Makers of sputtering, implanting and coating machines need clean high vacuum in chambers with a 10 inch gate valve. They want a cryopump, which freezes gas on cold surfaces, so that no pump oil can reach the product.

The pump bolts, in any position, to the valve's plain face: 406 mm across, with twelve 21 mm holes on a 362 mm circle. The site provides:
- a helium compressor (21 bar out, 6 bar back, 14 bar at rest) with half-inch self-sealing couplings, which also supplies three-phase 150 V at 60 Hz
- a KF25 roughing line
- dry nitrogen in 3/8 inch tube, up to 60 °C and 50 l/min, for driving off the stored gas
- an indicator for a four-wire silicon diode at 10 µA.

If the pump warms up while shut off, its vessel and its helium side must both relieve themselves.

The maker is a vacuum equipment firm with CNC machining, sheet metal work, welding, furnace brazing and leak testing. Castings, forgings, mouldings, pressings, spinnings, extrusions, plating and catalogue parts come from regional suppliers.

| Target | Limit |
|---|---|
| Volume | 400 a year |
| Factory cost | 5,000 euros at most |
| Height above gate valve | 680 mm at most |
| Reach from inlet axis, without hoses | 320 mm at most |
| Mass | 45 kg at most |
| Speed for water / air / hydrogen | 7,500 / 2,500 / 4,000 l/s at least |
| Argon held | 1,500 standard litres at least |
| Cool-down to 20 K | 75 minutes at most |
| Base pressure | 1e-7 mbar or lower |
| Vessel relief opens | 0.25 bar gauge at most |
| Drive service | every 10,000 hours or more, vacuum side kept closed |

**Design reasoning**

**What has to be cold, and how cold**

Water freezes at 60 to 120 K and air and argon at 10 to 20 K. Hydrogen needs charcoal at the same 10 to 20 K. That calls for two cold stages. The site's helium at 21 and 6 bar suits a two-stage Gifford-McMahon refrigerator, in which displacers move gas through regenerators and valves switch the pressure.

Warm walls are the enemy. At 300 K they radiate up to 459 W/m², so the 278 mm mouth of a cold shield takes in up to 28 W. The first stage has to carry that and keep it off the second.

**Standing the refrigerator on the inlet axis**

From cold face to top the refrigerator is 544 mm long. Entering from the side with its cold end on the axis, it would reach 544 mm against the 320 allowed. It therefore stands on the axis.

A motor on top, driving through bevel gears, would put a 148 mm motor case on a crankcase that ends at 575 mm. That makes 723 mm against 680. The motor lies sideways instead. The pump is then 607 mm high and reaches 290 mm at the supply coupling.

**A thin vessel that still stands the atmosphere**

The shell is 304 sheet, 305 mm across and 2 mm thick, rolled with one seam. Its buckling pressure is about 2.6 E (t/D)^2.5 / (L/D) = 1.3 N/mm², or 13 bar against 1. A 4 mm wall would add 6 kg and bring the pump to about 47 kg, over the limit.

The inlet flange is a forged ring. Its face and O-ring groove are cut after welding, which would pull them out of true. The vacuum side has no paint, zinc or grease, for the sake of base pressure.

**Louvers: speed against radiation**

Air strikes each square centimetre at 11.6 l/s. A louver baffle over the whole 605 cm² mouth passes about a quarter, or 1,750 l/s, and misses 2,500. So five louvers cover only the middle 204 mm. This hides the 167 mm cold array from any sight along the axis, and the ring outside stays open. I estimate 3,000 l/s of air and over 5,000 of hydrogen. The price is that about 5% of the room's radiation reaches the cold array at a slant.

The louvers are 16 mm high at 50 degrees. That leaves 28.8 mm to the cold array for argon frost, or 24.3 under its screw heads.

**Keeping the cold copper light**

The cold array is a 4 mm copper plate with a cap on its front and eight dishes on three posts behind it. Cap and dishes are 0.5 mm copper. Charcoal sits on the side of the dishes that faces away from the inlet. With its heat station the second stage holds 1.7 kg of copper, which gives up 134 kJ on the way down. In 75 minutes that is 30 W on average.

Sheet of 1 mm would add 0.85 kg and raise this to 45 W. The second stage's gross power is only 1.5 N/mm² × 28.4 cm³ × 1.2 strokes a second = 51 W, before losses, so the thin sheet wins.

The shield, cap, dish and louvers have seven outlines between them, as cap and dish share one. Pressing would need seven sets of forming tools for 400 pumps a year. The cost aim decides for spinning, which needs only simple formers.

**Cylinders that hold pressure but leak little heat**

The cylinders have 76 and 38 mm bores and 304 walls of 1.2 and 0.8 mm. With 24 bar gauge inside and vacuum outside, the hoop stresses are 79 and 59 N/mm². Soft 304 yields at about 205, and the 48 N/mm² swing of each stroke is far below its fatigue limit. The first tube leaks about 7 W. With 28 W through the mouth and about 5 W on the shield's outside, the first stage carries some 40 W, against an estimated 50 W at 65 K.

The copper heat stations are brazed on. Gas leaves each displacer by side ports and runs along the bare copper in a narrow gap, where it picks up the heat.

The displacers are phenolic laminate, which conducts little and turns well. The first is filled with bronze screens. The second holds lead shot, because bronze stores little heat near 14 K. Felt pads keep the shot packed in any position. The split PTFE seal rings have gaps of 1.5 and 0.8 mm. At 60 °C the larger ring grows by about 1.1 mm, so it does not jam.

**A drive meant to clear the ends**

A gas-driven displacer needs no crank, but it has to be stopped by bumpers at both ends, 72 times a minute. A crank and slotted yoke fix the 25 mm stroke and leave 1.5 mm at both ends. Each length that makes up this gap must be held to 0.1 mm. Whether these tolerances and the shrinkage in the cold leave a gap has still to be added up.

The drive load is taken as 250 N, and 250 N × 12.5 mm = 3.1 N m. A bought 72 rpm synchronous motor gives 5 N m. The yoke's slot runs on a ball bearing. Nitrided steel rods run in PEEK bushings.

**Valves for 43 million turns**

A rotary disc valve is simpler, but it slides on its seat through all 43 million turns in 10,000 hours. Two poppets close on PEEK seats without sliding. Ball bearings on two eccentrics push them through rockers. The lift is (1.6 − 0.4) × 42/27 = 1.9 mm, and each valve is open for 151 degrees. Both are shut for 29 degrees between openings.

Return gas flows through the motor housing and cools the motor. The housing is an extrusion with screw ribs, sawn and faced. The crankcase is milled aluminium.

**Letting warm gas out**

A 24 bar safety valve is drilled through to the cylinder. With this valve alone, the return side would first have to lift the exhaust poppet against 19 N on 44 mm², so it could reach about 28 bar in a motor housing laid out for 24. A second 24 bar valve therefore sits on the crank chamber, which is open to the motor housing. The vessel has a spring-loaded poppet on a 15 mm seal circle: 2.8 N / 177 mm² = 0.16 bar. A weighted valve would work in only one position. Here the poppet's own 0.1 N shifts the opening by less than 0.01 bar.

**Bought parts and order of assembly**

The motor, bearings, couplings, safety and purge valves, feedthrough, diode, O-rings, rod seal and screws are catalogue parts.

1. Braze the head flange, cylinders and stations. Weld the vessel, then bolt the cylinder in over an O-ring.
2. Fit the relief valve, purge line and feedthrough.
3. Fill the displacers, pin them to the drive in the crankcase, and lower the whole into the cylinder.
4. Add the supply line, motor unit, end plate, return line and cover.
5. Through the inlet, fit the diode, then the shield, cold array and louvers on indium foil.

**Check against the brief**

- **Volume:** not shown. No process needs large tooling, but the machine and furnace hours for 400 pumps must be worked out.
- **Cost:** not costed. Spinning, the extruded housing and the catalogue parts serve it, but all pieces must be priced against the 5,000 euros before release.
- **Height:** met, 607 mm.
- **Reach:** met, 290 mm.
- **Mass:** met, the pieces add up to about 41 kg of the 45 allowed.
- **Speeds:** to be tested. The shield mouth admits 8,900 l/s of water, most of which should stick.
- **Argon:** to be tested. I expect frost to touch the louvers at about 2,150 standard litres.
- **Cool-down:** to be tested, estimated at 58 minutes.
- **Base pressure:** to be tested.
- **Vessel relief:** calculated at 0.16 bar against 0.25. That leaves 1.6 N for spring tolerance and a sticking O-ring, so the opening is to be tested after a long time shut.
- **Service:** the interval is to be tested. Access is met, as drive and displacers lift out with the vacuum side closed.
- **Connections:** met, with a 406 mm flange, twelve 21 mm holes on 362, KF25, half-inch couplings, 3/8 inch tube, 150 V motor and 10 µA diode.

Some weak spots stay open until the buyer has been asked about them. The helium tubes stand free, so the couplings need two spanners. Indium melts at 157 °C and the dishes' indium-tin solder from about 118, so the pump cannot be baked. The relief O-ring needs wiping when it leaks.

design.py (build123d, millimetres) builds the pieces and their assembly, and ends with product, the parts list, where each made piece names the folder of its shop programs. Its other words: bodies: what moves as one, the first standing still; joins: how the copies of a body hold; joints: a tree, each at 0 in the pose drawn; after: joints that move first; holds_by: the pair that keeps a setting, or hand, or load; stops: copies that meet at the end of a range; loops: pins that close a linkage; followers: pushed along until they touch; springs: their two ends; cables: drawn only; order: each copy with the way it comes from, and how far; show: about six seconds of the product at work; along: threaded on before the wire is fixed; yearly: how many are made in a year; spec: the ratings, loads, sizes and flows of such a product; harnesses: wires and cables with their ends, holds and runs, cut to length. Part 1 of 3:

FILE: design.py
"""Ten inch cryopump: a two-stage Gifford-McMahon cold head in a stainless vessel, standing on its inlet."""
from math import atan2, cos, degrees, hypot, radians, sin, tan

from build123d import *


# Threads: diameter, pitch
M3, M4, M5, M6 = (3, 0.5), (4, 0.7), (5, 0.8), (6, 1)
M8F, M12F, M16F, M18F, M20F, M22F, M30F, M62F = (8, 1), (12, 1), (16, 1.5), (18, 1), (20, 1), (22, 1), (30, 1.5), (62, 2)
NPT, NPT_DRILL, NPT_L, NPT_STAND_OFF = (10.3, 0.941), 8.7, 7, 3  # 1/8 NPT, its tap drill, engagement and run-out
SENSOR_SHELL, POWER_SHELL = (15.9, 1.058), (19.05, 1.27)  # 5/8-24 and 3/4-20 UNEF: neither plug fits the other's socket
CLEAR_4, CLEAR_5, CLEAR_6, SINK_6, WASHER_6, RUN_OUT = 4.5, 5.5, 6.6, 11, 1.6, 2

# Vessel
INLET_D, INLET_T, INLET_PCD, INLET_HOLE, INLET_HOLES = 406, 20, 362, 21, 12  # ANSI 10 inch vacuum flange
INLET_GROOVE, INLET_GROOVE_H, INLET_CORD = (317, 331), 4.1, 5.3
SHELL_D, SHELL_T, SHELL_Z = 305, 2, 10
SHELL_BORE = SHELL_D - 2 * SHELL_T
BASE_Z, BASE_T, BASE_LIP = 420, 12, 3
SHELL_L = BASE_Z - BASE_LIP - SHELL_Z
HEAD_D, HEAD_T, HEAD_SPIGOT, HEAD_PCD, HEAD_SCREWS = 158, 15, 120, 144, 12
SLIP = 0.1  # play of spigots and of welded and brazed sockets

# Relief valve
ELBOW_AT, ELBOW_D, ELBOW_WALL, ELBOW_R = (10, -126), 18, 1.5, 30
RELIEF_X, RELIEF_Z, RELIEF_L, RELIEF_D, RELIEF_SOCKET = 56, 457, 31, 30, 5
RELIEF_SEAT, RELIEF_WALL, RELIEF_LIFT, POPPET_NOSE, POPPET_T = 12, 29, 3, 1.6, 4
RELIEF_DISC, RELIEF_BORE, RELIEF_GUIDE, RELIEF_CAP_H, RELIEF_PLUG = (52, 4), 12, 4, 6, 7
VENT_D, VENT_PCD, VENTS, VENT_RECESS, VENT_WEB = 3, 12.5, 6, 16, RELIEF_L - RELIEF_WALL

# Roughing port, purge line and sensor port
PIPE_AT, PIPE_D, PIPE_WALL, PIPE_TOP = (0, 119), 20, 2, 508
BRANCH_Z, BRANCH_L, BRANCH_D, BRANCH_BORE, BRANCH_TIP = 474, 55, 18, 14, 6
KF_D, KF_LIP, KF_RECESS, KF_DEPTH = 40, 3, 26.2, 2.5  # KF25 flange
PURGE_Z, PURGE_Y, PURGE_X, PURGE_RISE, PURGE_SOCKET, PURGE_AF, PURGE_BODY = 561, 84, -81, 16, 4, 25, 26
PURGE_HEX, PURGE_TOP, PURGE_ARM, NIPPLE_L = 12, PURGE_Z - PURGE_RISE - PIPE_TOP, PIPE_AT[1] - PURGE_Y - PURGE_BODY / 2, -PURGE_X - PURGE_BODY
PURGE_BORE, PURGE_DEPTH = 6, NPT_L + 0.6
PURGE_PORT = (PURGE_BODY / 2, PURGE_BODY / 2 - PURGE_DEPTH)
SENSOR_AT, SENSOR_H, SENSOR_SPIGOT, SENSOR_PLUG_L = (-122, 0), 11, 20, 54
BOSS_NECK, BOSS_MOUTH, BOSS_DEPTH, BOSS_L, BOSS_TAP, BOSS_LEAD = 13.7, 16.7, 3, 11, 14, 0.6  # M16 O-ring boss of connectors and couplings

# Cylinder and heat stations
BORE_1, WALL_1, COLLAR_1, BORE_2, WALL_2, COLLAR_2 = 76, 1.2, 79.5, 38, 0.8, 40.5
STATION_1_Z, STATION_2_Z, STATION_FLOOR, STATION_RIM, STATION_SOCKET = 217, 63, 12, 8, 10
SWEEP, SWEEP_PLAY = 40, 0.2  # bare copper wall of each station, along which the cold gas flows
STATION_H, MOUTH_FLARE, MOUTH_L = STATION_FLOOR + SWEEP + STATION_SOCKET, 0.45, 1.5
STATION_1_D, STATION_1_PCD, SLEEVE_1, STATION_2_D, STATION_2_PCD, SLEEVE_2 = 108, 98, 88, 64, 55, 46
FLOOR_1, FLOOR_2 = STATION_1_Z + STATION_FLOOR, STATION_2_Z + STATION_FLOOR
TOP_1, TOP_2 = BASE_Z + 6, FLOOR_1 - 3
TUBE_1_L, TUBE_2_L = TOP_1 - FLOOR_1 - SWEEP, TOP_2 - FLOOR_2 - SWEEP

# Shield and arrays
FOIL, WASHER_T, DIODE_H, EARTH_LUG = 0.2, 0.5, 4, 0.8
SHIELD_D, SHIELD_T, SHIELD_L, SHIELD_R, PASS_D, LEAD_X, LEAD_SLOT = 280, 1.2, 206, 12, 68, -27, 4
SHIELD_IN = SHIELD_D / 2 - SHIELD_T
CROSS_Z, CROSS_T, CROSS_W, CROSS_PCD, LUG_W, LUG_L, LUG_T = 10, 3, 12, 264, 20, 13, 10
LEAF_T, LEAF_R = 0.5, 3  # sheet and corner radius of louvers and dishes
LOUVER_RADII, LOUVER_RISE, LOUVER_SLOPE, LOUVER_LAND = [16 + 18 * k for k in range(5)], 16, 50, 5  # low, to leave room for the frost on the cold array
DISH_R, DISH_RISE, DISH_SLOPE, DISH_PITCH, DISHES, POST_PCD, POST_D, PLATE_T, PLATE_EDGE = 70, 13, 45, 16, 8, 88, 8, 4, 10
ARRAY_Z, POST_L = STATION_2_Z - FOIL - PLATE_T, DISHES * DISH_PITCH + 3

# Displacers on their way to the cold end of the stroke
THROW, LEAD, END_GAP = 12.5, 45, 1.5  # the crank stands LEAD degrees before the cold end, with both valves shut
# Each length between the crank axis and the stations' floors is held to 0.1
BODY_1_L, CORE_1, CORE_1_Z, BODY_2_L, CORE_2, CORE_2_Z = 158, 60, 40, 117, 28.5, 19
PLAY_1, PLAY_2, CAP_T, CAP_PLUG, CAP_THREAD, PLENUM, RETAINER_T = 0.3, 0.2, 12, 13, 16, 2, 3
RING_W, RING_T, RING_GAP_1, RING_GAP_2, RING_ROOM, STRIP_T, STRIP_W, STRIP_ARC = 5, 2, 1.5, 0.8, 5.5, 0.5, 4.7, 345
PLENUM_1, PLENUM_2, LINK_BORE, FELT_D, FELT_T, FELT_FITTED = 50, 23, 10, 29, 5, 4
OUTLET_1, OUTLET_2, OUTLET_ANGLES, NOSE_T, NOSE_BORE = (6, 32), (3.5, 14), range(45, 360, 90), 12, 12  # cold gas ports: diameter, height
GAS_D, GAS_PCD, PIN_D, PIN_L, PIN_Z, NECK_D, NECK_L, ROD_SOCKET = 6, 40, 5, 50, 14, 20, 26, 16
LINK_RISE, RING_H = FLOOR_1 - FLOOR_2 - BODY_2_L, 2.4

# Crankcase, from the crossing of crank axis and pump axis
AXIS_Z, BLOCK, FRONT_W, FRONT_X, STEP_X, BACK_X, LEDGE_X, LEDGE_Z = 520, 110, 96, -26, 20, 53, -43, -34
FOOT_D, FOOT_Z, SPIGOT_D, SPIGOT_H = 130, BASE_Z + HEAD_T - AXIS_Z, 86, 3
DECK_Z = FOOT_Z - SPIGOT_H
NOTCH_X, NOTCH_Y, NOTCH_Z, NOTCH_R, FOOT_SINK, STEP_R = 23, 35, FOOT_Z + 8, 3, 7, 2
FOOT_BOLTS = [(x, side * y) for x, y in ((-35, 41), (35, 44)) for side in (-1, 1)]
CHAMBER_D, CHAMBER_X = 84, -12
COVER_D, COVER_T, COVER_BORE, COVER_PCD, COVER_SEAL, COVER_DISH, COVER_MOUTH = 66, 14, 44, 56, 4, 1.5, 1
TOWER_D, TOWER_H, TOWER_SINK, TOWER_PLUG, TOWER_MOUTH, TOWER_BORE = 25, 34.5, 2.5, 10.5, 21.5, (13, 31.5)
SIDE_PLUG_X, SAFETY_X, SAFETY_Z, SAFETY_SPOT = 3, 32, -29, (22, 1)
SAFETY_END, SAFETY_BORE, SAFETY_LEAN = 37, 4, 22  # drilling from the cylinder to the safety valve
SAFETY_L = (SAFETY_Z - DECK_Z) / cos(radians(SAFETY_LEAN))
GROOVE_D, GROOVE_W, GROOVE_H = 94, 3.4, 1.9  # face grooves for 2.5 cord
TAP_SHORT, TAP_LONG, BASE_TAP, FOOT_TAP, COVER_TAP, PORT_TAP, SUPPLY_TAP = 9, 15, 6.5, 13, 8, 10, 12.5

# Scotch yoke and crank
ROD_D, ROD_PLAY, ROD_STUD, GUIDE_L, BUSH_D, BUSH_L, BUSH_U, ROD_SEAL_W = 10, 0.05, 10, 43, 15, 20, 23, 2.6
PILOT_D, PILOT_FIT, PILOT_L, PILOT_SINK, ROD_NECK = 7, 6.98, 3.5, 4.5, 5  # centres each rod in the yoke
BUSH_TIGHT, BUSH_BORE, BUSH_VENT = BUSH_D + 0.09, ROD_D + 0.15, ROD_D / 2 + 1  # pressing in closes the bore by 0.1
ROD_MOUTH = 0.7  # lead-in of the rod seal's bore, which is also the gland's seat
LIP_D, LIP_BORE, LIP_T = 16.6, 13.6, 0.8  # rim of the tower, rolled over its bushing
YOKE_W, YOKE_H, YOKE_T, YOKE_SLOT, YOKE_RUN, YOKE_TAP, YOKE_LEAD = 64, 54, 12, 22.05, 26, ROD_STUD + 1.3, 1.5
GUIDES, GUIDE_D, GUIDE_SEAT, GUIDE_SINK = [(-28, 0), (28, 0)], 10, 8, 8  # two buttons behind the yoke keep it from turning
BEARING_W, CRANK_PIN, WEB_X, CAM_X, CAM_L, HUB_D, HUB_END = 7, 8, 7, 12, 20, 22, 48
SHAFT_D, SHAFT_X, SET_X, KEY_W, KEY_L, KEY_FLOOR, KEY_TOP = 14, 22, (37.5, 44), 4, 18, 8.5, 12.8
SHAFT_KEY_W, SHAFT_KEY_L, SHAFT_KEY_X, SHAFT_KEY_FLOOR, KEYWAY_TOP, KEYWAY_X, KEYWAY_RELIEF = 5, 14, 40, 4, 9.3, 28, 6  # DIN 6885
WEB_D, CRANK_SEAT = 38, CRANK_PIN + 0.005  # k5 for the 608 bearing
PIN_AT = (-THROW * sin(radians(LEAD)), -THROW * cos(radians(LEAD)))
LIFT = END_GAP + THROW + PIN_AT[1]
CAP_Z = FLOOR_1 + LIFT + BODY_1_L
YOKE_Z = AXIS_Z + PIN_AT[1]
ROD_L = YOKE_Z - YOKE_H / 2 - (CAP_Z + RING_W + CAP_T - ROD_SOCKET)
ROD_EYE = ROD_L - ROD_SOCKET + CAP_T / 2

# Valve gear; heights named _U count up from the crankcase's deck
CAM_BORE, CAM_RACE, CAM_D, CAM_SEAT, CAM_SHOULDER, CAM_COLLAR = 30, 33.8, 42, 30.008, 33, 2.5  # 6806 bearings on k5 seats
ECCENTRIC, LASH, ROCKER_SWING, VALVE_LIFT = 1.6, 0.4, 3.3, 2.5  # a valve is open for 151 degrees and lifts 1.9; swing and lift as far as the stop pin
VALVE_Y, PIVOT_Y, ARM_W, ROCKER_HUB, ROCKER_BORE, ROCKER_L, PIVOT_D, PIVOT_SEAT = 15, 27, 8, 13, 10, 20, 8, 10
PIVOT_Z, ROCKER_X, PIVOT_RUN, PIVOT_TIGHT = -CAM_D / 2 - LASH, CAM_X + CAM_L / 2, PIVOT_D - 0.04, PIVOT_SEAT + 0.03
ARM_L, TOE_R, TOE_DROP, TOE_CROWN, TOE_RAMP = PIVOT_Y + VALVE_Y, 3, 8.5, 2, 30
STOP_AT, STOP_X, STOP_D, STOP_SEAT, STOP_L = (0, -32), 14, 5, 4.97, 50
VALVES = INLET_AT, EXHAUST_AT = [(28, VALVE_Y), (16, -VALVE_Y)]
RISER_D, RISERS = 6.5, [(13, VALVE_Y), (SAFETY_X, -VALVE_Y)]  # from the warm space up to the inlet and exhaust ports
PLUG_U, PLUG_THREAD_U, TAP_U, CORE_U, SPRING_U, PLUG_SEAL_U = 0.5, 6.5, 8, 10, 5, 12
LOW_PORT_U, SEAT_U, SHOULDER_U, HIGH_PORT_U, GALLERY_U, NECK_SEAL_U, STEM_SEAL_U = 17, 21, 27, 31, 36, 40, 45
VALVE_BORE, GALLERY_D, VALVE_NECK, STEM_D, STEM_HEAD, PORT_D, WINDOW_D, SLOT = 16, 14, 11, 5, 2.5, 6, 5, 2
THROAT_D, THROAT_U, SPRING_BORE, CROWN_BORE, CROWN_U, UNDERCUT_D, UNDERCUT_W = 7.5, HIGH_PORT_U + 3.5, 9.3, 11.5, PLUG_SEAL_U + 2, 19, 6.5
VALVE_MOUTHS = [(VALVES, VALVE_BORE, CORE_U, 0.4), ([INLET_AT], VALVE_NECK, GALLERY_U, 0.7), ([(0, 0)], BUSH_D, CORE_U, ROD_MOUTH)]  # lead-ins for the O-rings
STEM_L = PIVOT_Z - TOE_DROP - DECK_Z - SEAT_U

# Motor housing and helium lines
FLANGE_T, CORNER, HOUSING_D, HOUSING_BORE, HOUSING_L = 13, 44, 104, 92, 121
RIB_R, RIB_W, RIB_SPREAD, END_D, END_T, SINK_D, SINK_H = 57, 10, 11, 130, 14, 9.5, 5.5
RIB_ANGLES = [45 + 90 * k + side * RIB_SPREAD for k in range(4) for side in (-1, 1)]
MOTOR_PILOT, MOTOR_PCD, MOTOR_L, RETURN_D, RETURN_R, EARTH_AT, CASE_EARTH_AT = 30, 54, 94, 6, 37, (28, 14), (30, -5)
HOUSING_X = BACK_X + FLANGE_T
END_X = HOUSING_X + HOUSING_L
POWER_Z, RETURN_Z, SUPPLY_Y, SUPPLY_Z, ADAPTER_X, COUPLING_L = 28, -33, 72, -61, 222, 46
LINE_D, LINE_WALL, LINE_R, LINE_BEND, LINE_LEAD, LINE_SOCKET = 14, 3, 30, 45, 40, 6
PAD_T, PAD_W, PAD_L, PAD_PITCH, PAD_SEAT, ADAPTER_AF, ADAPTER_H = 9, 24, 44, 30, (15, 1.5), 20, 9
LINE_BORE, PORT_Z = LINE_D - 2 * LINE_WALL, DECK_Z + LOW_PORT_U
SUPPLY_L = ADAPTER_X - BACK_X - PAD_T + 2 * LINE_SOCKET
RETURN_L = ADAPTER_X - END_X - END_T - PAD_T + 2 * LINE_SOCKET
SUPPLY_JOG = hypot(SUPPLY_Y - VALVE_Y, SUPPLY_Z - PORT_Z)


def tap_drill(thread):
    return NPT_DRILL if thread == NPT else round(thread[0] - thread[1], 1)


def polar(r, angle):
    return r * cos(radians(angle)), r * sin(radians(angle))


def circle_of(pcd, n, start=0):
    return [polar(pcd / 2, start + 360 * k / n) for k in range(n)]


# Hole patterns
INLET_BOLTS, HEAD_BOLTS = circle_of(INLET_PCD, INLET_HOLES, 15), circle_of(HEAD_PCD, HEAD_SCREWS)
SHIELD_BOLTS, ARRAY_BOLTS, DIODE_AT = circle_of(STATION_1_PCD, 6, 30), circle_of(STATION_2_PCD, 4, 45), (-STATION_2_PCD / 2, 0)
ARRAY_HOLES = [*ARRAY_BOLTS, (0, 0)]  # the middle one vents the room inside the indium foil
CROSS_BOLTS, POSTS, GAS_HOLES = circle_of(CROSS_PCD, 4), circle_of(POST_PCD, 3), circle_of(GAS_PCD, 4, 45)
COVER_BOLTS, MOTOR_BOLTS, PAD_BOLTS = circle_of(COVER_PCD, 4, 45), circle_of(MOTOR_PCD, 4, 20), circle_of(PAD_PITCH, 2)
CORNER_BOLTS = [(y, z) for y in (-CORNER, CORNER) for z in (-CORNER, CORNER)]
RIB_BOLTS = [polar(RIB_R, a) for a in RIB_ANGLES]
RETURN_HOLES = [polar(RETURN_R, a) for a in (30, 60, 120, 150)]
PIVOTS = [(-PIVOT_Y, PIVOT_Z), (PIVOT_Y, PIVOT_Z)]
SUPPLY_BOLTS, RETURN_BOLTS = [(VALVE_Y + y, PORT_Z) for y, _ in PAD_BOLTS], [(y, RETURN_Z) for y, _ in PAD_BOLTS]
CROSS_PORTS = [(VALVE_Y, DECK_Z + HIGH_PORT_U), (-VALVE_Y, PORT_Z)]
PORTS = [((VALVE_Y, PORT_Z), INLET_AT[0]), (CROSS_PORTS[0], RISERS[0][0] - 4), (CROSS_PORTS[1], EXHAUST_AT[0])]  # with the x where each ends

UP = (Align.CENTER, Align.CENTER, Align.MIN)
FLIP = Rot(180, 0, 0)
TO_RIGHT, TO_LEFT, TO_FRONT, TO_BACK = Plane.YZ.location, Plane.YZ.location * FLIP, Rot(90, 0, 0), Rot(-90, 0, 0)


# Features, along z of the current locations
def barrel(z, *steps, mode=Mode.ADD):
    """Round steps upward from z, each given as (diameter, height where it ends)."""
    for d, end in steps:
        with Locations((0, 0, z)):
            Cylinder(d / 2, end - z, align=UP, mode=mode)
        z = end


def bore(z, *steps):
    barrel(z, *steps, mode=Mode.SUBTRACT)


def holes(places, z, *steps):
    with Locations(*places):
        bore(z, *steps)


def tapped(places, z, thread, depth):
    """Blind tapped holes down from z, drilled three pitches deeper."""
    d, pitch = thread
    holes(places, z - depth - 3 * pitch, (tap_drill(thread), z - depth), (d, z))


def lead_in(places, d, z, size):
    with Locations(*places), Locations((0, 0, z)):
        Cone(d / 2 + size, d / 2, size, align=UP, mode=Mode.SUBTRACT)


def groove(inner, outer, middle, width):
    ring = Solid.make_cylinder(outer / 2, width) - Solid.make_cylinder(inner / 2, width)
    add(Pos(0, 0, middle - width / 2) * ring, mode=Mode.SUBTRACT)


def hexagon(af, z, end, mode=Mode.ADD):
    corners = [(x, y, z) for x, y in circle_of(af / cos(radians(30)), 6)]
    add(Solid.extrude(Face(Wire.make_polygon(corners)), (0, 0, end - z)), mode=mode)


def bevel(size, *rims):
    """Chamfers the round edges given as (diameter, z)."""
    rounds = edges().filter_by(GeomType.CIRCLE)
    chamfer([e for e in rounds for d, z in rims if abs(2 * e.radius - d) + abs(e.arc_center.Z - z) < 0.001], size)


# Vessel
def make_shell():
    with BuildPart() as p:
        barrel(0, (SHELL_D, SHELL_L))
        bore(0, (SHELL_BORE, SHELL_L))
    return p.part


def make_inlet_flange():
    with BuildPart() as p:
        barrel(0, (INLET_D, INLET_T))
        bore(0, (SHELL_BORE, SHELL_Z), (SHELL_D + 2 * SLIP, INLET_T))
        bevel(1, (INLET_D, 0), (INLET_D, INLET_T))
        groove(*INLET_GROOVE, INLET_GROOVE_H / 2, INLET_GROOVE_H)
        holes(INLET_BOLTS, 0, (INLET_HOLE, INLET_T))
    return p.part


def make_base_plate():
    with BuildPart() as p:
        barrel(-BASE_T, (SHELL_BORE - 2 * SLIP, -BASE_LIP), (SHELL_D, 0))
        bevel(1, (SHELL_D, 0))
        for at, d in ((0, 0), HEAD_SPIGOT), (ELBOW_AT, ELBOW_D), (PIPE_AT, PIPE_D), (SENSOR_AT, SENSOR_SPIGOT):
            holes([at], -BASE_T, (d + SLIP, 0))
        bore(-GROOVE_H, (HEAD_SPIGOT + 2 * GROOVE_W, 0))  # O-ring of the cold head
        tapped(HEAD_BOLTS, 0, M4, BASE_TAP)
    return p.part


def make_head_flange():
    with BuildPart() as p:
        recess = HEAD_T - SPIGOT_H - 0.2
        barrel(-BASE_T, (HEAD_SPIGOT, 0), (HEAD_D, HEAD_T))
        bore(-BASE_T, (COLLAR_1 + SLIP, TOP_1 - BASE_Z), (BORE_1 + 0.4, recess), (SPIGOT_D, HEAD_T))
        bevel(1.5, (BORE_1 + 0.4, recess))  # leads the seal ring in
        bevel(0.5, (HEAD_D, HEAD_T))
        holes(HEAD_BOLTS, 0, (CLEAR_4, HEAD_T))
        tapped(FOOT_BOLTS[:2], HEAD_T, M6, FOOT_TAP)
        tapped(FOOT_BOLTS[2:], HEAD_T, M6, TAP_SHORT)
    return p.part


def make_relief_elbow():
    rise, run = RELIEF_Z - BASE_Z, RELIEF_X + RELIEF_SOCKET - ELBOW_AT[0]
    with BuildPart() as p:
        with BuildLine(Plane.XZ):
            FilletPolyline((0, -BASE_T), (0, rise), (run, rise), radius=ELBOW_R)
        with BuildSketch(Plane.XY.offset(-BASE_T)):
            Circle(ELBOW_D / 2)
            Circle(ELBOW_D / 2 - ELBOW_WALL, mode=Mode.SUBTRACT)
        sweep()
    return p.part


def make_relief_body():
    with BuildPart() as p:
        barrel(0, RELIEF_DISC, (26, 16.5), (24, 18.5), (RELIEF_D, RELIEF_L))
        bore(0, (ELBOW_D + SLIP, RELIEF_SOCKET), (RELIEF_BORE, RELIEF_SEAT), (tap_drill(M22F), RELIEF_L - TAP_SHORT), (M22F[0], RELIEF_L))
        bevel(0.5, (RELIEF_DISC[0], 0), (RELIEF_D, RELIEF_L))
    return p.part


def make_relief_poppet():
    with BuildPart() as p:
        Cone(7.05, 6.45, POPPET_NOSE, align=UP)  # the O-ring is stretched over this dovetail
        barrel(POPPET_NOSE, (18, POPPET_T), (6.5, RELIEF_WALL - RELIEF_SEAT - RELIEF_LIFT), (RELIEF_GUIDE - SLIP, 21.5))
    return p.part


def make_relief_cap():
    with BuildPart() as p:
        barrel(-RELIEF_PLUG, (M22F[0], -RUN_OUT), (20.5, 0), (RELIEF_D, RELIEF_CAP_H))
        bore(-RELIEF_PLUG, (VENT_RECESS, -VENT_WEB), (RELIEF_GUIDE, VENT_WEB), (VENT_RECESS, RELIEF_CAP_H))
        bevel(0.7, (M22F[0], -RELIEF_PLUG), (RELIEF_D, RELIEF_CAP_H))
        holes(circle_of(VENT_PCD, VENTS), -VENT_WEB, (VENT_D, VENT_WEB))
    return p.part


def make_roughing_pipe():
    with BuildPart() as p:
        barrel(-BASE_T, (PIPE_D, PIPE_TOP - BASE_Z))
        bore(-BASE_T, (PIPE_D - 2 * PIPE_WALL, PIPE_TOP - BASE_Z))
        holes([Pos(0, 0, BRANCH_Z - BASE_Z) * TO_BACK], 0, (BRANCH_BORE, PIPE_D))
    return p.part


def make_roughing_flange():
    with BuildPart() as p:
        with BuildSketch(Plane.XZ):
            neck, rim, lip = BRANCH_D / 2, KF_D / 2, BRANCH_L - KF_LIP
            back = lip - (rim - neck) * tan(radians(15))
            Polygon((0, BRANCH_TIP), (neck, BRANCH_TIP), (neck, back), (rim, lip), (rim, BRANCH_L), (0, BRANCH_L), align=None)
        revolve()
        bore(0, (BRANCH_BORE, BRANCH_L - KF_DEPTH), (KF_RECESS, BRANCH_L))
        Cylinder(PIPE_D / 2, KF_D, rotation=(90, 0, 0), mode=Mode.SUBTRACT)  # saddle on the pipe
    return p.part


def make_purge_adapter():
    with BuildPart() as p:
        hexagon(PURGE_AF, -PURGE_SOCKET, PURGE_HEX)
        barrel(PURGE_HEX, (17, PURGE_TOP - NPT_STAND_OFF), (NPT[0], PURGE_TOP + NPT_L))  # male, so that the lathe cuts the full taper thread
        bore(-PURGE_SOCKET, (PIPE_D + SLIP, 0), (PURGE_BORE, PURGE_TOP + NPT_L))
    return p.part


def make_sensor_port():
    with BuildPart() as p:
        barrel(-BASE_T, (SENSOR_SPIGOT, 0), (30, SENSOR_H))
        bore(-BASE_T, (tap_drill(M16F), SENSOR_H - BOSS_TAP), (M16F[0], SENSOR_H - BOSS_DEPTH), (BOSS_MOUTH, SENSOR_H))
        bevel(1, (30, SENSOR_H))
        bevel(BOSS_LEAD, (BOSS_MOUTH, SENSOR_H))
    return p.part


# Cylinder
def cylinder(bore_d, wall, collar, length, top_collar):
    with BuildPart() as p:
        low, high, ramp = STATION_SOCKET, length - top_collar, 3
        r, thin, thick = bore_d / 2, bore_d / 2 + wall, collar / 2
        with BuildSketch(Plane.XZ):
            Polygon((r, 0), (thick, 0), (thick, low), (thin, low + ramp), (thin, high - ramp), (thick, high), (thick, length),
                    (r + MOUTH_FLARE, length), (r, length - MOUTH_L), align=None)  # the flared mouth leads the seal rings in
        revolve()
    return p.part


def make_first_cylinder():
    return cylinder(BORE_1, WALL_1, COLLAR_1, TUBE_1_L, TOP_1 - BASE_Z + BASE_T)


def make_second_cylinder():
    return cylinder(BORE_2, WALL_2, COLLAR_2, TUBE_2_L, TOP_2 - STATION_1_Z)


def make_first_station():
    with BuildPart() as p:
        barrel(0, (STATION_1_D, STATION_RIM), (SLEEVE_1, STATION_H))
        bore(0, (COLLAR_2 + SLIP, TOP_2 - STATION_1_Z), (BORE_2 + 0.4, STATION_FLOOR), (BORE_1 + SWEEP_PLAY, STATION_FLOOR + SWEEP), (COLLAR_1 + SLIP, STATION_H))
        bevel(1.5, (BORE_2 + 0.4, STATION_FLOOR))  # leads the seal ring in
        holes(SHIELD_BOLTS, 0, (M4[0], STATION_RIM))
        with BuildSketch():  # takes the diode's leads past the shield
            SlotCenterPoint((-STATION_1_D / 2, 0), (LEAD_X, 0), LEAD_SLOT)
        extrude(amount=LEAD_SLOT, mode=Mode.SUBTRACT)
    return p.part


def make_second_station():
    with BuildPart() as p:
        barrel(0, (STATION_2_D, STATION_RIM), (SLEEVE_2, STATION_H))
        bore(STATION_FLOOR, (BORE_2 + SWEEP_PLAY, STATION_FLOOR + SWEEP), (COLLAR_2 + SLIP, STATION_H))
        holes(ARRAY_BOLTS, 0, (M4[0], STATION_RIM))
        holes([DIODE_AT], 0, (M3[0], STATION_RIM))
    return p.part


# Shield and arrays; spun pieces have the inside of their floor at z = 0
def make_shield():
    with BuildPart() as p:
        barrel(-SHIELD_T, (SHIELD_D, SHIELD_L))
        fillet(p.edges().sort_by(Axis.Z)[0], SHIELD_R + SHIELD_T)
        offset(amount=-SHIELD_T, openings=p.faces().sort_by(Axis.Z)[-1])
        bore(-SHIELD_T, (PASS_D, 0))
        holes(SHIELD_BOLTS, -SHIELD_T, (CLEAR_4, 0))
    return p.part


def cone(hole, r, rise, slope, places=(), d=0):
    """A flat floor out to r with a sloping rim."""
    with BuildPart() as p:
        heel, rim, (dr, dz) = r + LEAF_T * tan(radians(slope / 2)), r + rise / tan(radians(slope)), polar(LEAF_T, slope - 90)
        with BuildSketch(Plane.XZ) as s:
            Polygon((hole / 2, 0), (hole / 2, -LEAF_T), (heel, -LEAF_T), (rim + dr, rise + dz), (rim, rise), (r, 0), align=None)
            fillet(s.vertices().sort_by_distance((r, 0))[0], LEAF_R)
            fillet(s.vertices().sort_by_distance((heel, -LEAF_T))[0], LEAF_R + LEAF_T)
        revolve()
        if places:
            holes(places, -LEAF_T, (d, 0))
    return p.part


def make_louver(k):  # widens away from the inlet, so that room radiation is led to the black shield
    return cone(2 * (LOUVER_RADII[k] - LOUVER_LAND) if k else 0, LOUVER_RADII[k], LOUVER_RISE, LOUVER_SLOPE)


def make_array_cap():
    return cone(0, DISH_R, DISH_RISE, DISH_SLOPE, ARRAY_HOLES, CLEAR_4)


def make_array_dish():
    return cone(PASS_D, DISH_R, DISH_RISE, DISH_SLOPE, POSTS, POST_D + SLIP)


def make_array_plate():
    with BuildPart() as p:
        with BuildSketch():
            Polygon(*POSTS, align=None)
            offset(amount=PLATE_EDGE)
        extrude(amount=PLATE_T)
        holes(POSTS, 0, (POST_D + SLIP, PLATE_T))
        holes(ARRAY_HOLES, 0, (CLEAR_4, PLATE_T))
    return p.part


def make_array_post():
    with BuildPart() as p:
        barrel(0, (POST_D, POST_L))
    return p.part


def ring(outer, inner, height, bolts=()):
    with BuildPart() as p:
        barrel(0, (outer, height))
        bore(0, (inner, height))
        if bolts:
            holes(bolts, 0, (CLEAR_4, height))
    return p.part


def make_louver_cross():
    with BuildPart() as p:
        with BuildSketch() as s:
            for turn in 0, 90:
                Rectangle(2 * SHIELD_IN - 1, CROSS_W, rotation=turn)
            fillet(s.vertices(), 3)
        extrude(amount=CROSS_T)
        holes(CROSS_BOLTS, 0, (CLEAR_4, CROSS_T))
    return p.part


def make_shield_lug():
    with BuildPart() as p:
        with BuildSketch():
            Rectangle(LUG_L + 2, LUG_W)
            with Locations((-CROSS_PCD / 2, 0)):
                Circle(SHIELD_IN, mode=Mode.INTERSECT)
        extrude(amount=LUG_T)
        bore(0, (M4[0], LUG_T))
    return p.part


# Displacers
def pin_hole(z, d=PIN_D):
    holes([Pos(0, 0, z) * TO_RIGHT], -BORE_1 / 2, (d, BORE_1 / 2))


def outlets(d, z):
    """Side ports, from which the gas sweeps the narrow gap between displacer and heat station."""
    holes([Pos(0, 0, z) * Rot(0, 0, angle) * TO_RIGHT for angle in OUTLET_ANGLES], 0, (d, BORE_1 / 2))


def make_first_displacer():
    with BuildPart() as p:
        barrel(0, (BORE_1 - PLAY_1, BODY_1_L))
        bore(0, (NECK_D, NECK_L), (LINK_BORE, CORE_1_Z - PLENUM), (PLENUM_1, CORE_1_Z), (CORE_1, BODY_1_L - CAP_THREAD), (M62F[0], BODY_1_L))
        bevel(1, (BORE_1 - PLAY_1, 0))
        groove(BORE_1 - 2.5, BORE_1, OUTLET_1[1], 8)  # spreads the gas all round
        outlets(*OUTLET_1)
        pin_hole(PIN_Z)
    return p.part


def make_displacer_cap():
    with BuildPart() as p:
        top = RING_W + CAP_T
        barrel(-CAP_PLUG, (M62F[0], -4), (59, 0), (BORE_1 - RING_ROOM, RING_W), (BORE_1 - PLAY_1, top))
        bevel(1.3, (M62F[0], -CAP_PLUG))
        bore(-CAP_PLUG, (PLENUM_1, PLENUM - CAP_PLUG))
        bore(top - ROD_SOCKET - 1, (ROD_D + 0.2, top))
        holes(GAS_HOLES, -CAP_PLUG, (GAS_D, top))
        pin_hole(top - CAP_T / 2)
    return p.part


def make_second_displacer():
    with BuildPart() as p:
        barrel(0, (BORE_2 - PLAY_2, BODY_2_L))
        bore(NOSE_T, (NOSE_BORE, CORE_2_Z - PLENUM), (PLENUM_2, CORE_2_Z), (CORE_2, BODY_2_L - CAP_THREAD), (M30F[0], BODY_2_L))
        bevel(1, (BORE_2 - PLAY_2, 0))
        outlets(*OUTLET_2)
    return p.part


def make_displacer_link():
    with BuildPart() as p:
        top = LINK_RISE + NECK_L - 1
        barrel(-CAP_PLUG, (M30F[0], -3), (27.7, 0), (BORE_2 - RING_ROOM, RING_W), (BORE_2 - PLAY_2, LINK_RISE - 0.2), (NECK_D - 0.2, top))
        bevel(1, (M30F[0], -CAP_PLUG), (NECK_D - 0.2, top))
        bore(-CAP_PLUG, (PLENUM_2, PLENUM - CAP_PLUG), (LINK_BORE, top))
        pin_hole(LINK_RISE + PIN_Z, PIN_D + SLIP)
    return p.part


def make_seal_ring(bore_d, gap):  # two in a groove, their splits opposite; the expander shuts both from behind
    with BuildPart() as p:
        barrel(0, (bore_d, RING_H))
        bore(0, (bore_d - 2 * RING_T, RING_W))
        Box(bore_d, gap, RING_W, align=(Align.MIN, Align.CENTER, Align.MIN), mode=Mode.SUBTRACT)  # split, so that it follows the wall cold and warm
    return p.part


def make_expander(bore_d):
    with BuildPart() as p:
        with BuildSketch(Plane.XZ):
            with Locations((bore_d / 2 - RING_T, 0)):
                Rectangle(STRIP_T, STRIP_W, align=(Align.MAX, Align.MIN))
        revolve(revolution_arc=STRIP_ARC)
    return p.part


# Drive
def make_crankcase():
    half = BLOCK / 2
    with BuildPart() as p:
        barrel(DECK_Z, (SPIGOT_D - SLIP, FOOT_Z), (FOOT_D, -half))
        split(bisect_by=Plane.YZ.offset(BACK_X), keep=Keep.BOTTOM)
        for x, end, width, top in (LEDGE_X, FRONT_X, FRONT_W, LEDGE_Z), (FRONT_X, STEP_X, FRONT_W, half), (STEP_X, BACK_X, BLOCK, half):
            with Locations(((x + end) / 2, 0, -half)):
                Box(end - x, width, top + half, align=UP)
        corner = p.edges().filter_by(Axis.Y).filter_by_position(Axis.X, STEP_X - 1, STEP_X + 1).group_by(Axis.Z)[0]
        fillet(corner, STEP_R)  # cutter radius at the foot of the step
        with BuildSketch(Plane.YZ.offset(NOTCH_X)):  # spanner room over the rear bolts
            with Locations(*[(side * (NOTCH_Y + half / 2), (NOTCH_Z - half) / 2) for side in (-1, 1)]):
                RectangleRounded(half, -half - NOTCH_Z, NOTCH_R)
        extrude(amount=half, mode=Mode.SUBTRACT)
        holes(FOOT_BOLTS[:2], FOOT_Z, (CLEAR_6, LEDGE_Z - FOOT_SINK), (SINK_6, LEDGE_Z))
        holes(FOOT_BOLTS[2:], FOOT_Z, (CLEAR_6, NOTCH_Z))
        groove(SPIGOT_D - SLIP, SPIGOT_D + 2 * GROOVE_W, FOOT_Z + GROOVE_H / 2, GROOVE_H)
        with Locations((0, 0, DECK_Z)):  # rod and valve bores
            holes([(0, 0), *VALVES], 0, (M18F[0], TAP_U), (tap_drill(M18F), CORE_U))
            bore(0, (BUSH_D, BUSH_U + BUSH_L), (VALVE_NECK, half))
            holes([INLET_AT], 0, (VALVE_BORE, SHOULDER_U), (GALLERY_D, GALLERY_U), (VALVE_NECK, half))
            holes([EXHAUST_AT], 0, (VALVE_BORE, SHOULDER_U), (GALLERY_D, half))
            holes(VALVES, LOW_PORT_U - UNDERCUT_W / 2, (UNDERCUT_D, LOW_PORT_U + UNDERCUT_W / 2))  # O-rings pass the ports here; the edges are blended by hand
            for at, port in zip(RISERS, (HIGH_PORT_U, LOW_PORT_U)):
                holes([at], 0, (RISER_D, port))
            holes([Pos(*RISERS[1]) * Rot(SAFETY_LEAN, 0, 0)], 0, (SAFETY_BORE, SAFETY_L))
            for places, d, u, size in VALVE_MOUTHS:
                lead_in(places, d, u, size)
        with Locations(Pos(BACK_X, 0, 0) * TO_RIGHT):  # motor face
            bore(CHAMBER_X - BACK_X, (CHAMBER_D, 0))
            holes(GUIDES, CHAMBER_X - BACK_X - GUIDE_SINK, (GUIDE_SEAT, 0))
            groove(GROOVE_D, GROOVE_D + 2 * GROOVE_W, -GROOVE_H / 2, GROOVE_H)
            tapped(CORNER_BOLTS, 0, M6, TAP_LONG)
            tapped(SUPPLY_BOLTS, 0, M5, SUPPLY_TAP)
            tapped(CROSS_PORTS, 0, M8F, PORT_TAP)
            for at, end in PORTS:
                holes([at], end - BACK_X, (PORT_D, 0))
        with Locations(Pos(FRONT_X, 0, 0) * TO_LEFT):
            bore(FRONT_X - CHAMBER_X, (COVER_BORE, 0))
            tapped(COVER_BOLTS, 0, M4, COVER_TAP)
            lead_in([FLIP], COVER_BORE, 0, COVER_MOUTH)
        bore(0, (M20F[0], half - TOWER_SINK - BOSS_DEPTH), (TOWER_MOUTH, half - TOWER_SINK), (TOWER_D, half))
        bevel(BOSS_LEAD, (TOWER_MOUTH, half - TOWER_SINK))
        holes([Pos(SIDE_PLUG_X, 0, 0) * TO_FRONT], 0, (M12F[0], half))
        for side, z, end in (TO_FRONT, SAFETY_Z, SAFETY_END), (TO_FRONT, -SAFETY_Z, 0), (TO_BACK, SAFETY_Z, 0):  # the first, drilled to the cylinder, stops short of the crank chamber
            with Locations(Pos(SAFETY_X, 0, z) * side):
                bore(end, (PORT_D, half - SAFETY_SPOT[1]), (SAFETY_SPOT[0], half))
                tapped([(0, 0)], half - SAFETY_SPOT[1], NPT, TAP_SHORT)
    return p.part


def make_tower(rolled=True):
    with BuildPart() as p:
        register = TOWER_D - 0.03  # centres the tower in the crankcase
        barrel(-TOWER_PLUG, (M20F[0], -BOSS_DEPTH), (TOWER_MOUTH - 3, 0), (register, TOWER_H))
        bevel(0.7, (M20F[0], -TOWER_PLUG), (register, TOWER_H))
        mouth = LIP_BORE if rolled else BUSH_D
        rim = -TOWER_PLUG - LIP_T * (LIP_D**2 - LIP_BORE**2) / (LIP_D**2 - mouth**2)
        barrel(rim, (LIP_D, -TOWER_PLUG))
        bore(rim, (mouth, -TOWER_PLUG), (BUSH_D, BUSH_L - TOWER_PLUG), TOWER_BORE)
    return p.part


def make_cover():
    with BuildPart() as p:
        barrel(-2 * COVER_SEAL, (COVER_BORE - SLIP, 0), (COVER_D, COVER_T))
        groove(COVER_BORE - 3, COVER_BORE, -COVER_SEAL, 2.65)
        bore(COVER_T - COVER_DISH, (46, COVER_T))
        bevel(0.7, (COVER_D, COVER_T), (COVER_BORE - SLIP, -2 * COVER_SEAL))
        holes(COVER_BOLTS, 0, (CLEAR_4, COVER_T))
    return p.part


def make_yoke():
    with BuildPart() as p:
        with BuildSketch():
            SlotOverall(YOKE_W, YOKE_H)
            SlotCenterToCenter(YOKE_RUN, YOKE_SLOT, mode=Mode.SUBTRACT)
        extrude(amount=YOKE_T / 2, both=True)
        chamfer([e for side in p.faces().filter_by(Axis.Z) for e in side.inner_wires()[0].edges()], YOKE_LEAD)  # leads the bearing in
        with Locations(TO_FRONT, TO_BACK):  # blind, so that the bearing has unbroken tracks
            tapped([(0, 0)], YOKE_H / 2, M5, YOKE_TAP)
            bore(YOKE_H / 2 - PILOT_SINK, (PILOT_D, YOKE_H / 2))
    return p.part


def make_yoke_guide():
    with BuildPart() as p:
        tight, face = GUIDE_SEAT + 0.08, -CHAMBER_X - YOKE_T / 2 - SLIP
        barrel(1 - GUIDE_SINK, (tight, 0), (GUIDE_D, face))
        bevel(0.5, (tight, 1 - GUIDE_SINK), (GUIDE_D, face))
    return p.part


def rod(length):
    barrel(-ROD_STUD, (M5[0], -ROD_NECK), (3.9, -PILOT_L), (PILOT_FIT, 0), (ROD_D - ROD_PLAY, length))
    bevel(0.6, (M5[0], -ROD_STUD), (ROD_D - ROD_PLAY, 0), (ROD_D - ROD_PLAY, length))


def make_drive_rod():
    with BuildPart() as p:
        rod(ROD_L)
        pin_hole(ROD_EYE, PIN_D + SLIP)
    return p.part


def driver_slot(z):
    with Locations((0, 0, z)):
        Box(M20F[0], SLOT, 2 * SLOT, mode=Mode.SUBTRACT)


def make_guide_rod():
    with BuildPart() as p:
        rod(GUIDE_L)
        driver_slot(GUIDE_L)
    return p.part


def make_bushing(vented=False):  # the plain one backs the rod seal, the vented one lets the tower breathe
    with BuildPart() as p:
        barrel(0, (BUSH_TIGHT, BUSH_L))
        bevel(0.5, (BUSH_TIGHT, BUSH_L))
        bore(0, (BUSH_BORE, BUSH_L))
        if vented:
            Box(BUSH_VENT, SLOT, BUSH_L, align=(Align.MIN, Align.CENTER, Align.MIN), mode=Mode.SUBTRACT)
    return p.part


def make_gland():
    with BuildPart() as p:
        neck, nose = 16, BUSH_D - SLIP
        seat = CORE_U + ROD_MOUTH - (neck - BUSH_D) / 2
        barrel(PLUG_U, (M18F[0], PLUG_THREAD_U), (neck, seat), (nose, BUSH_U - ROD_SEAL_W - SLIP))
        with Locations((0, 0, seat)):  # stops the gland short of the rod seal
            Cone(neck / 2, nose / 2, (neck - nose) / 2, align=UP)
        bevel(0.7, (M18F[0], PLUG_THREAD_U))
        bore(PLUG_U, (ROD_D + 0.3, BUSH_U))
        driver_slot(PLUG_U)
    return p.part


def make_crank():
    with BuildPart() as p:
        barrel(WEB_X, (WEB_D, CAM_X), (HUB_D - 0.03, HUB_END))
        groove(HUB_D - 1, HUB_D, CAM_X + CAM_L + 0.65, 1.3)  # DIN 471
        bore(SHAFT_X, (SHAFT_D, HUB_END))  # its floor seats on the end of the motor shaft
        with Locations((0, 0, KEYWAY_X)):
            holes([TO_RIGHT], 0, (KEYWAY_RELIEF, HUB_D))
            Box(KEYWAY_TOP, SHAFT_KEY_W, HUB_END, align=(Align.MIN, Align.CENTER, Align.MIN), mode=Mode.SUBTRACT)
        with Locations(PIN_AT):
            barrel(-6.5, (CRANK_SEAT, BEARING_W / 2), (11, WEB_X))
            groove(6, CRANK_PIN + 1, -BEARING_W / 2 - 0.375, 0.75)  # DIN 6799
        with BuildSketch(Plane.XZ.offset(-KEY_FLOOR)):
            with Locations((0, ROCKER_X)):
                SlotOverall(KEY_L, KEY_W, rotation=90)
        extrude(amount=-KEY_W, mode=Mode.SUBTRACT)
        holes([Pos(0, 0, x) * TO_LEFT for x in SET_X], 0, (M4[0], HUB_D))
    return p.part


def make_cam():  # both eccentrics in one piece, which gives the same timing either way round
    with BuildPart() as p:
        with Locations(Pos(-ECCENTRIC, 0), Pos(ECCENTRIC, 0) * FLIP):
            barrel(0, (CAM_SHOULDER, CAM_COLLAR), (CAM_SEAT, CAM_L / 2))
        bevel(0.4, (CAM_SEAT, -CAM_L / 2), (CAM_SEAT, CAM_L / 2))
        bore(-CAM_L / 2, (HUB_D, CAM_L / 2))
        Box(KEY_W, KEY_TOP, CAM_L, align=(Align.CENTER, Align.MIN, Align.CENTER), mode=Mode.SUBTRACT)
    return p.part


def rocker_outline():
    hub = ROCKER_HUB / 2
    with BuildSketch() as s:
        Circle(hub)
        Rectangle(ARM_L, hub, align=Align.MAX)
        with Locations((-ARM_L, -TOE_DROP / 2)):
            SlotOverall(TOE_DROP, 2 * TOE_R, rotation=90)
        fillet([s.vertices().sort_by_distance(corner)[0] for corner in ((-hub, 0), (TOE_R - ARM_L, -hub))], 5)
    return s.sketch


def make_rocker():
    outline = rocker_outline()
    with BuildPart() as p:
        extrude(Pos(0, 0, -ROCKER_L / 2) * outline, ARM_W)
        barrel(-ROCKER_L / 2, (ROCKER_HUB, ROCKER_L / 2))
        bore(-ROCKER_L / 2, (ROCKER_BORE, ROCKER_L / 2))
        with BuildSketch(Plane((0, -TOE_DROP, (ARM_W - ROCKER_L) / 2), (0, 0, 1), (-1, 0, 0))):  # ramps lift the toe on to its stem as the motor goes on
            Polygon((TOE_CROWN / 2, 0), (ARM_W / 2, 0), (ARM_W / 2, (ARM_W - TOE_CROWN) / 2 * tan(radians(TOE_RAMP))), align=None)
            mirror(about=Plane.YZ)
        extrude(amount=ARM_L + TOE_R, mode=Mode.SUBTRACT)
    return p.part


def make_rocker_pivot():
    with BuildPart() as p:
        end, face = ROCKER_L / 2 + SLIP, BACK_X - SPIGOT_H - ROCKER_X
        barrel(-end - 2.5, (PIVOT_RUN, end), (12, face), (PIVOT_TIGHT, face + 14))
        groove(6, PIVOT_D, -end - 0.375, 0.75)  # DIN 6799
        bevel(0.5, (PIVOT_TIGHT, face + 14))
    return p.part


def make_valve_body():
    with BuildPart() as p:
        top = STEM_SEAL_U + 9
        barrel(SEAT_U, (VALVE_BORE - SLIP, SHOULDER_U), (VALVE_NECK - SLIP, top))
        groove(VALVE_BORE - 2.3, VALVE_BORE, (SEAT_U + SHOULDER_U) / 2, 2)
        groove(VALVE_NECK - 2.3, VALVE_NECK, NECK_SEAL_U, 2)
        bore(SEAT_U, (THROAT_D, THROAT_U), (STEM_D, top))
        bevel(0.5, (STEM_D, THROAT_U))  # leads the stem seal in
        holes([Pos(0, 0, HIGH_PORT_U) * TO_RIGHT], -VALVE_BORE, (WINDOW_D, VALVE_BORE))
    return p.part


def make_valve_stem():
    with BuildPart() as p:
        barrel(-2 * STEM_HEAD, (6, -STEM_HEAD), (9, 0), (STEM_D - ROD_PLAY, STEM_L))
        bevel(1.2, (STEM_D - ROD_PLAY, STEM_L))
        groove(2.6, STEM_D, STEM_SEAL_U - SEAT_U, 1.5)
    return p.part


def make_valve_plug():
    with BuildPart() as p:
        barrel(PLUG_U, (M18F[0], PLUG_THREAD_U), (VALVE_BORE - SLIP, CROWN_U), (GALLERY_D, SEAT_U))
        bevel(0.7, (M18F[0], PLUG_THREAD_U))
        groove(VALVE_BORE - 2.3, VALVE_BORE, PLUG_SEAL_U, 2)
        bore(SPRING_U, (SPRING_BORE, CROWN_U), (CROWN_BORE, SEAT_U))
        holes([Pos(0, 0, LOW_PORT_U) * TO_RIGHT], -VALVE_BORE, (WINDOW_D, VALVE_BORE))
        driver_slot(PLUG_U)
    return p.part


# Coil springs: outside diameter, wire, fitted length
VALVE_SPRING, RELIEF_SPRING = (8.5, 1, SEAT_U - STEM_HEAD - SPRING_U), (8.5, 0.6, RELIEF_WALL - RELIEF_SEAT - POPPET_T)


def make_spring(outer, wire, length):
    return ring(outer, outer - 2 * wire, length)


# Motor housing and helium lines
def make_motor_flange():
    with BuildPart() as p:
        with BuildSketch():
            RectangleRounded(BLOCK, BLOCK, 1)
        extrude(amount=FLANGE_T)
        barrel(-SPIGOT_H, (CHAMBER_D - SLIP, 0))
        groove(GROOVE_D, GROOVE_D + 2 * GROOVE_W, FLANGE_T - GROOVE_H / 2, GROOVE_H)
        bore(-SPIGOT_H, (MOTOR_PILOT, FLANGE_T))
        holes(CORNER_BOLTS, 0, (CLEAR_6, FLANGE_T))
        holes(RIB_BOLTS, 0, (SINK_D, SINK_H), (CLEAR_5, FLANGE_T))
        holes(MOTOR_BOLTS, -SPIGOT_H, (SINK_D, SINK_H - SPIGOT_H), (CLEAR_5, FLANGE_T))
        holes(PIVOTS, -SPIGOT_H, (PIVOT_SEAT, FLANGE_T))
        holes([STOP_AT], -SPIGOT_H, (STOP_SEAT, FLANGE_T))
        holes(RETURN_HOLES, -SPIGOT_H, (RETURN_D, FLANGE_T))
    return p.part


def housing_section():
    with BuildSketch() as s:
        Circle(HOUSING_D / 2)
        for angle in RIB_ANGLES[:4]:
            SlotCenterToCenter(2 * RIB_R, RIB_W, rotation=angle)
        fillet([v for v in s.vertices() if abs(hypot(v.X, v.Y) - HOUSING_D / 2) < 0.01 and abs(v.Y) > 1], 1)
        Circle(HOUSING_BORE / 2, mode=Mode.SUBTRACT)
    return s.sketch


def make_motor_housing():
    section = housing_section()
    with BuildPart() as p:
        extrude(section, HOUSING_L)
        tapped(RIB_BOLTS, HOUSING_L, M5, TAP_LONG)
        with Locations(FLIP):
            tapped(RIB_BOLTS, 0, M5, TAP_LONG)
    return p.part


def make_end_plate():
    with BuildPart() as p:
        barrel(0, (END_D, END_T))
        bevel(0.7, (END_D, 0), (END_D, END_T))
        groove(GROOVE_D, GROOVE_D + 2 * GROOVE_W, GROOVE_H / 2, GROOVE_H)
        holes(RIB_BOLTS, 0, (CLEAR_5, END_T - SINK_H), (SINK_D, END_T))
        holes([(0, POWER_Z)], 0, (M16F[0], END_T - BOSS_DEPTH), (BOSS_MOUTH, END_T))
        bevel(BOSS_LEAD, (BOSS_MOUTH, END_T))
        holes([(0, RETURN_Z)], 0, (LINE_BORE, END_T))
        tapped(RETURN_BOLTS, END_T, M5, TAP_SHORT)
        tapped([Pos(*CASE_EARTH_AT) * FLIP], 0, M4, TAP_SHORT)  # earth screw of the case
    return p.part


def make_line_flange():
    with BuildPart() as p:
        with BuildSketch():
            SlotOverall(PAD_L, PAD_W)
        extrude(amount=PAD_T)
        bore(0, PAD_SEAT, (LINE_BORE, PAD_T - LINE_SOCKET), (LINE_D + SLIP, PAD_T))
        holes(PAD_BOLTS, 0, (CLEAR_5, PAD_T))
    return p.part


def supply_path():
    first = LINE_LEAD + LINE_R * tan(radians(LINE_BEND / 2))
    second = first + SUPPLY_JOG / tan(radians(LINE_BEND))
    with BuildLine(Plane.XZ) as path:
        FilletPolyline((0, 0), (0, first), (SUPPLY_JOG, second), (SUPPLY_JOG, SUPPLY_L), radius=LINE_R)
    return path.wire()

def make_supply_tube():
    path = supply_path()
    with BuildPart() as p:
        with BuildSketch():
            Circle(LINE_D / 2)
            Circle(LINE_BORE / 2, mode=Mode.SUBTRACT)
        sweep(path=path)
    return p.part


def make_return_tube():
    return ring(LINE_D, LINE_BORE, RETURN_L)


def make_coupling_adapter():
    with BuildPart() as p:
        top = ADAPTER_H + BOSS_L
        hexagon(ADAPTER_AF, 0, ADAPTER_H)
        barrel(ADAPTER_H, (BOSS_NECK, ADAPTER_H + BOSS_DEPTH), (M16F[0], top))
        bevel(1, (M16F[0], top))
        bore(0, (LINE_D + SLIP, LINE_SOCKET), (LINE_BORE, top))
    return p.part


# Bought units
def make_motor():
    with BuildPart() as p:
        barrel(-3, (MOTOR_PILOT - 0.04, 0), (66, 5), (86, MOTOR_L))
        bore(-3, (SHAFT_D + 0.04, 30))
        holes(MOTOR_BOLTS, 0, (M5[0], 12))
        holes([EARTH_AT], MOTOR_L - 10, (M4[0], MOTOR_L))
    return p.part


def make_motor_shaft():
    with BuildPart() as p:
        barrel(SHAFT_X, (SHAFT_D - 0.02, HOUSING_X + 29.9))
        bevel(0.5, (SHAFT_D - 0.02, SHAFT_X))
        with BuildSketch(Plane.YZ.offset(SHAFT_KEY_FLOOR)), Locations((0, SHAFT_KEY_X)):
            SlotOverall(SHAFT_KEY_L, SHAFT_KEY_W, rotation=90)
        extrude(amount=SHAFT_KEY_W, mode=Mode.SUBTRACT)
        with Locations((-SHAFT_D / 2, 0, SHAFT_X)):
            Box(2, SHAFT_D, 30, align=UP, mode=Mode.SUBTRACT)  # flat for the set screws
    return p.part


def make_coupling():
    with BuildPart() as p:
        barrel(0, (24, COUPLING_L))
        hexagon(25.4, 0, 9)
        hexagon(27, 15, 20)  # jam nut
        bevel(1, (24, COUPLING_L))
        bore(0, (BOSS_MOUTH, BOSS_DEPTH), (M16F[0], BOSS_TAP), (LINE_BORE, COUPLING_L - 10), (17, COUPLING_L))
        bevel(BOSS_LEAD, (BOSS_MOUTH, 0))
    return p.part


def make_connector(shell, mouth):
    with BuildPart() as p:
        barrel(-BOSS_L, (M16F[0], -BOSS_DEPTH), (BOSS_NECK, 0), (shell[0], 12))
        hexagon(22, 0, 3)
        bore(5, (mouth, 12))
        with Locations((0, mouth / 2, 5)):
            Box(2, 2, 7, align=UP)  # polarising key
    return p.part


def make_sensor_plug():
    with BuildPart() as p:
        barrel(0, (22, 16), (17, 32), (9, 46), (6.5, SENSOR_PLUG_L))
        bevel(1, (22, 0), (22, 16), (9, 46))
        bore(0, (SENSOR_SHELL[0], 11))
        holes(circle_of(24, 12, 15), 0, (3.5, 16))  # grip of the coupling ring
        with Locations((0, 0, 35)):  # cable clamp and its screws
            Box(22, 7, 7)
            with GridLocations(16, 0, 2, 1):
                Cylinder(2.5, 12, rotation=(90, 0, 0))
    return p.part


def make_side_plug():
    with BuildPart() as p:
        barrel(-5.5, (M12F[0], 0), (19, 1.5))
        hexagon(16, 1.5, 7)
    return p.part


def make_safety_valve():
    with BuildPart() as p:
        barrel(-NPT_L, (NPT[0], 0), (19, 10), (14, 24))
        bevel(1, (19, 10))
        bore(21, (9, 24))
        driver_slot(24)
    return p.part


def make_charge_valve():
    with BuildPart() as p:
        barrel(-NPT_L, (NPT[0], 0), (8, 25))
        hexagon(14, 0, 7)
    return p.part


def make_purge_elbow():
    with BuildPart() as p:
        Box(16, 16, 16)
        with Locations(TO_FRONT):
            barrel(0, (14, PURGE_ARM), (NPT[0], PURGE_ARM + NPT_L))
        barrel(-PURGE_RISE, (14, 0))
        bore(-PURGE_RISE, (NPT[0], PURGE_DEPTH - PURGE_RISE), (PURGE_BORE, 3))
        holes([TO_FRONT], -3, (5, PURGE_ARM + NPT_L))
    return p.part
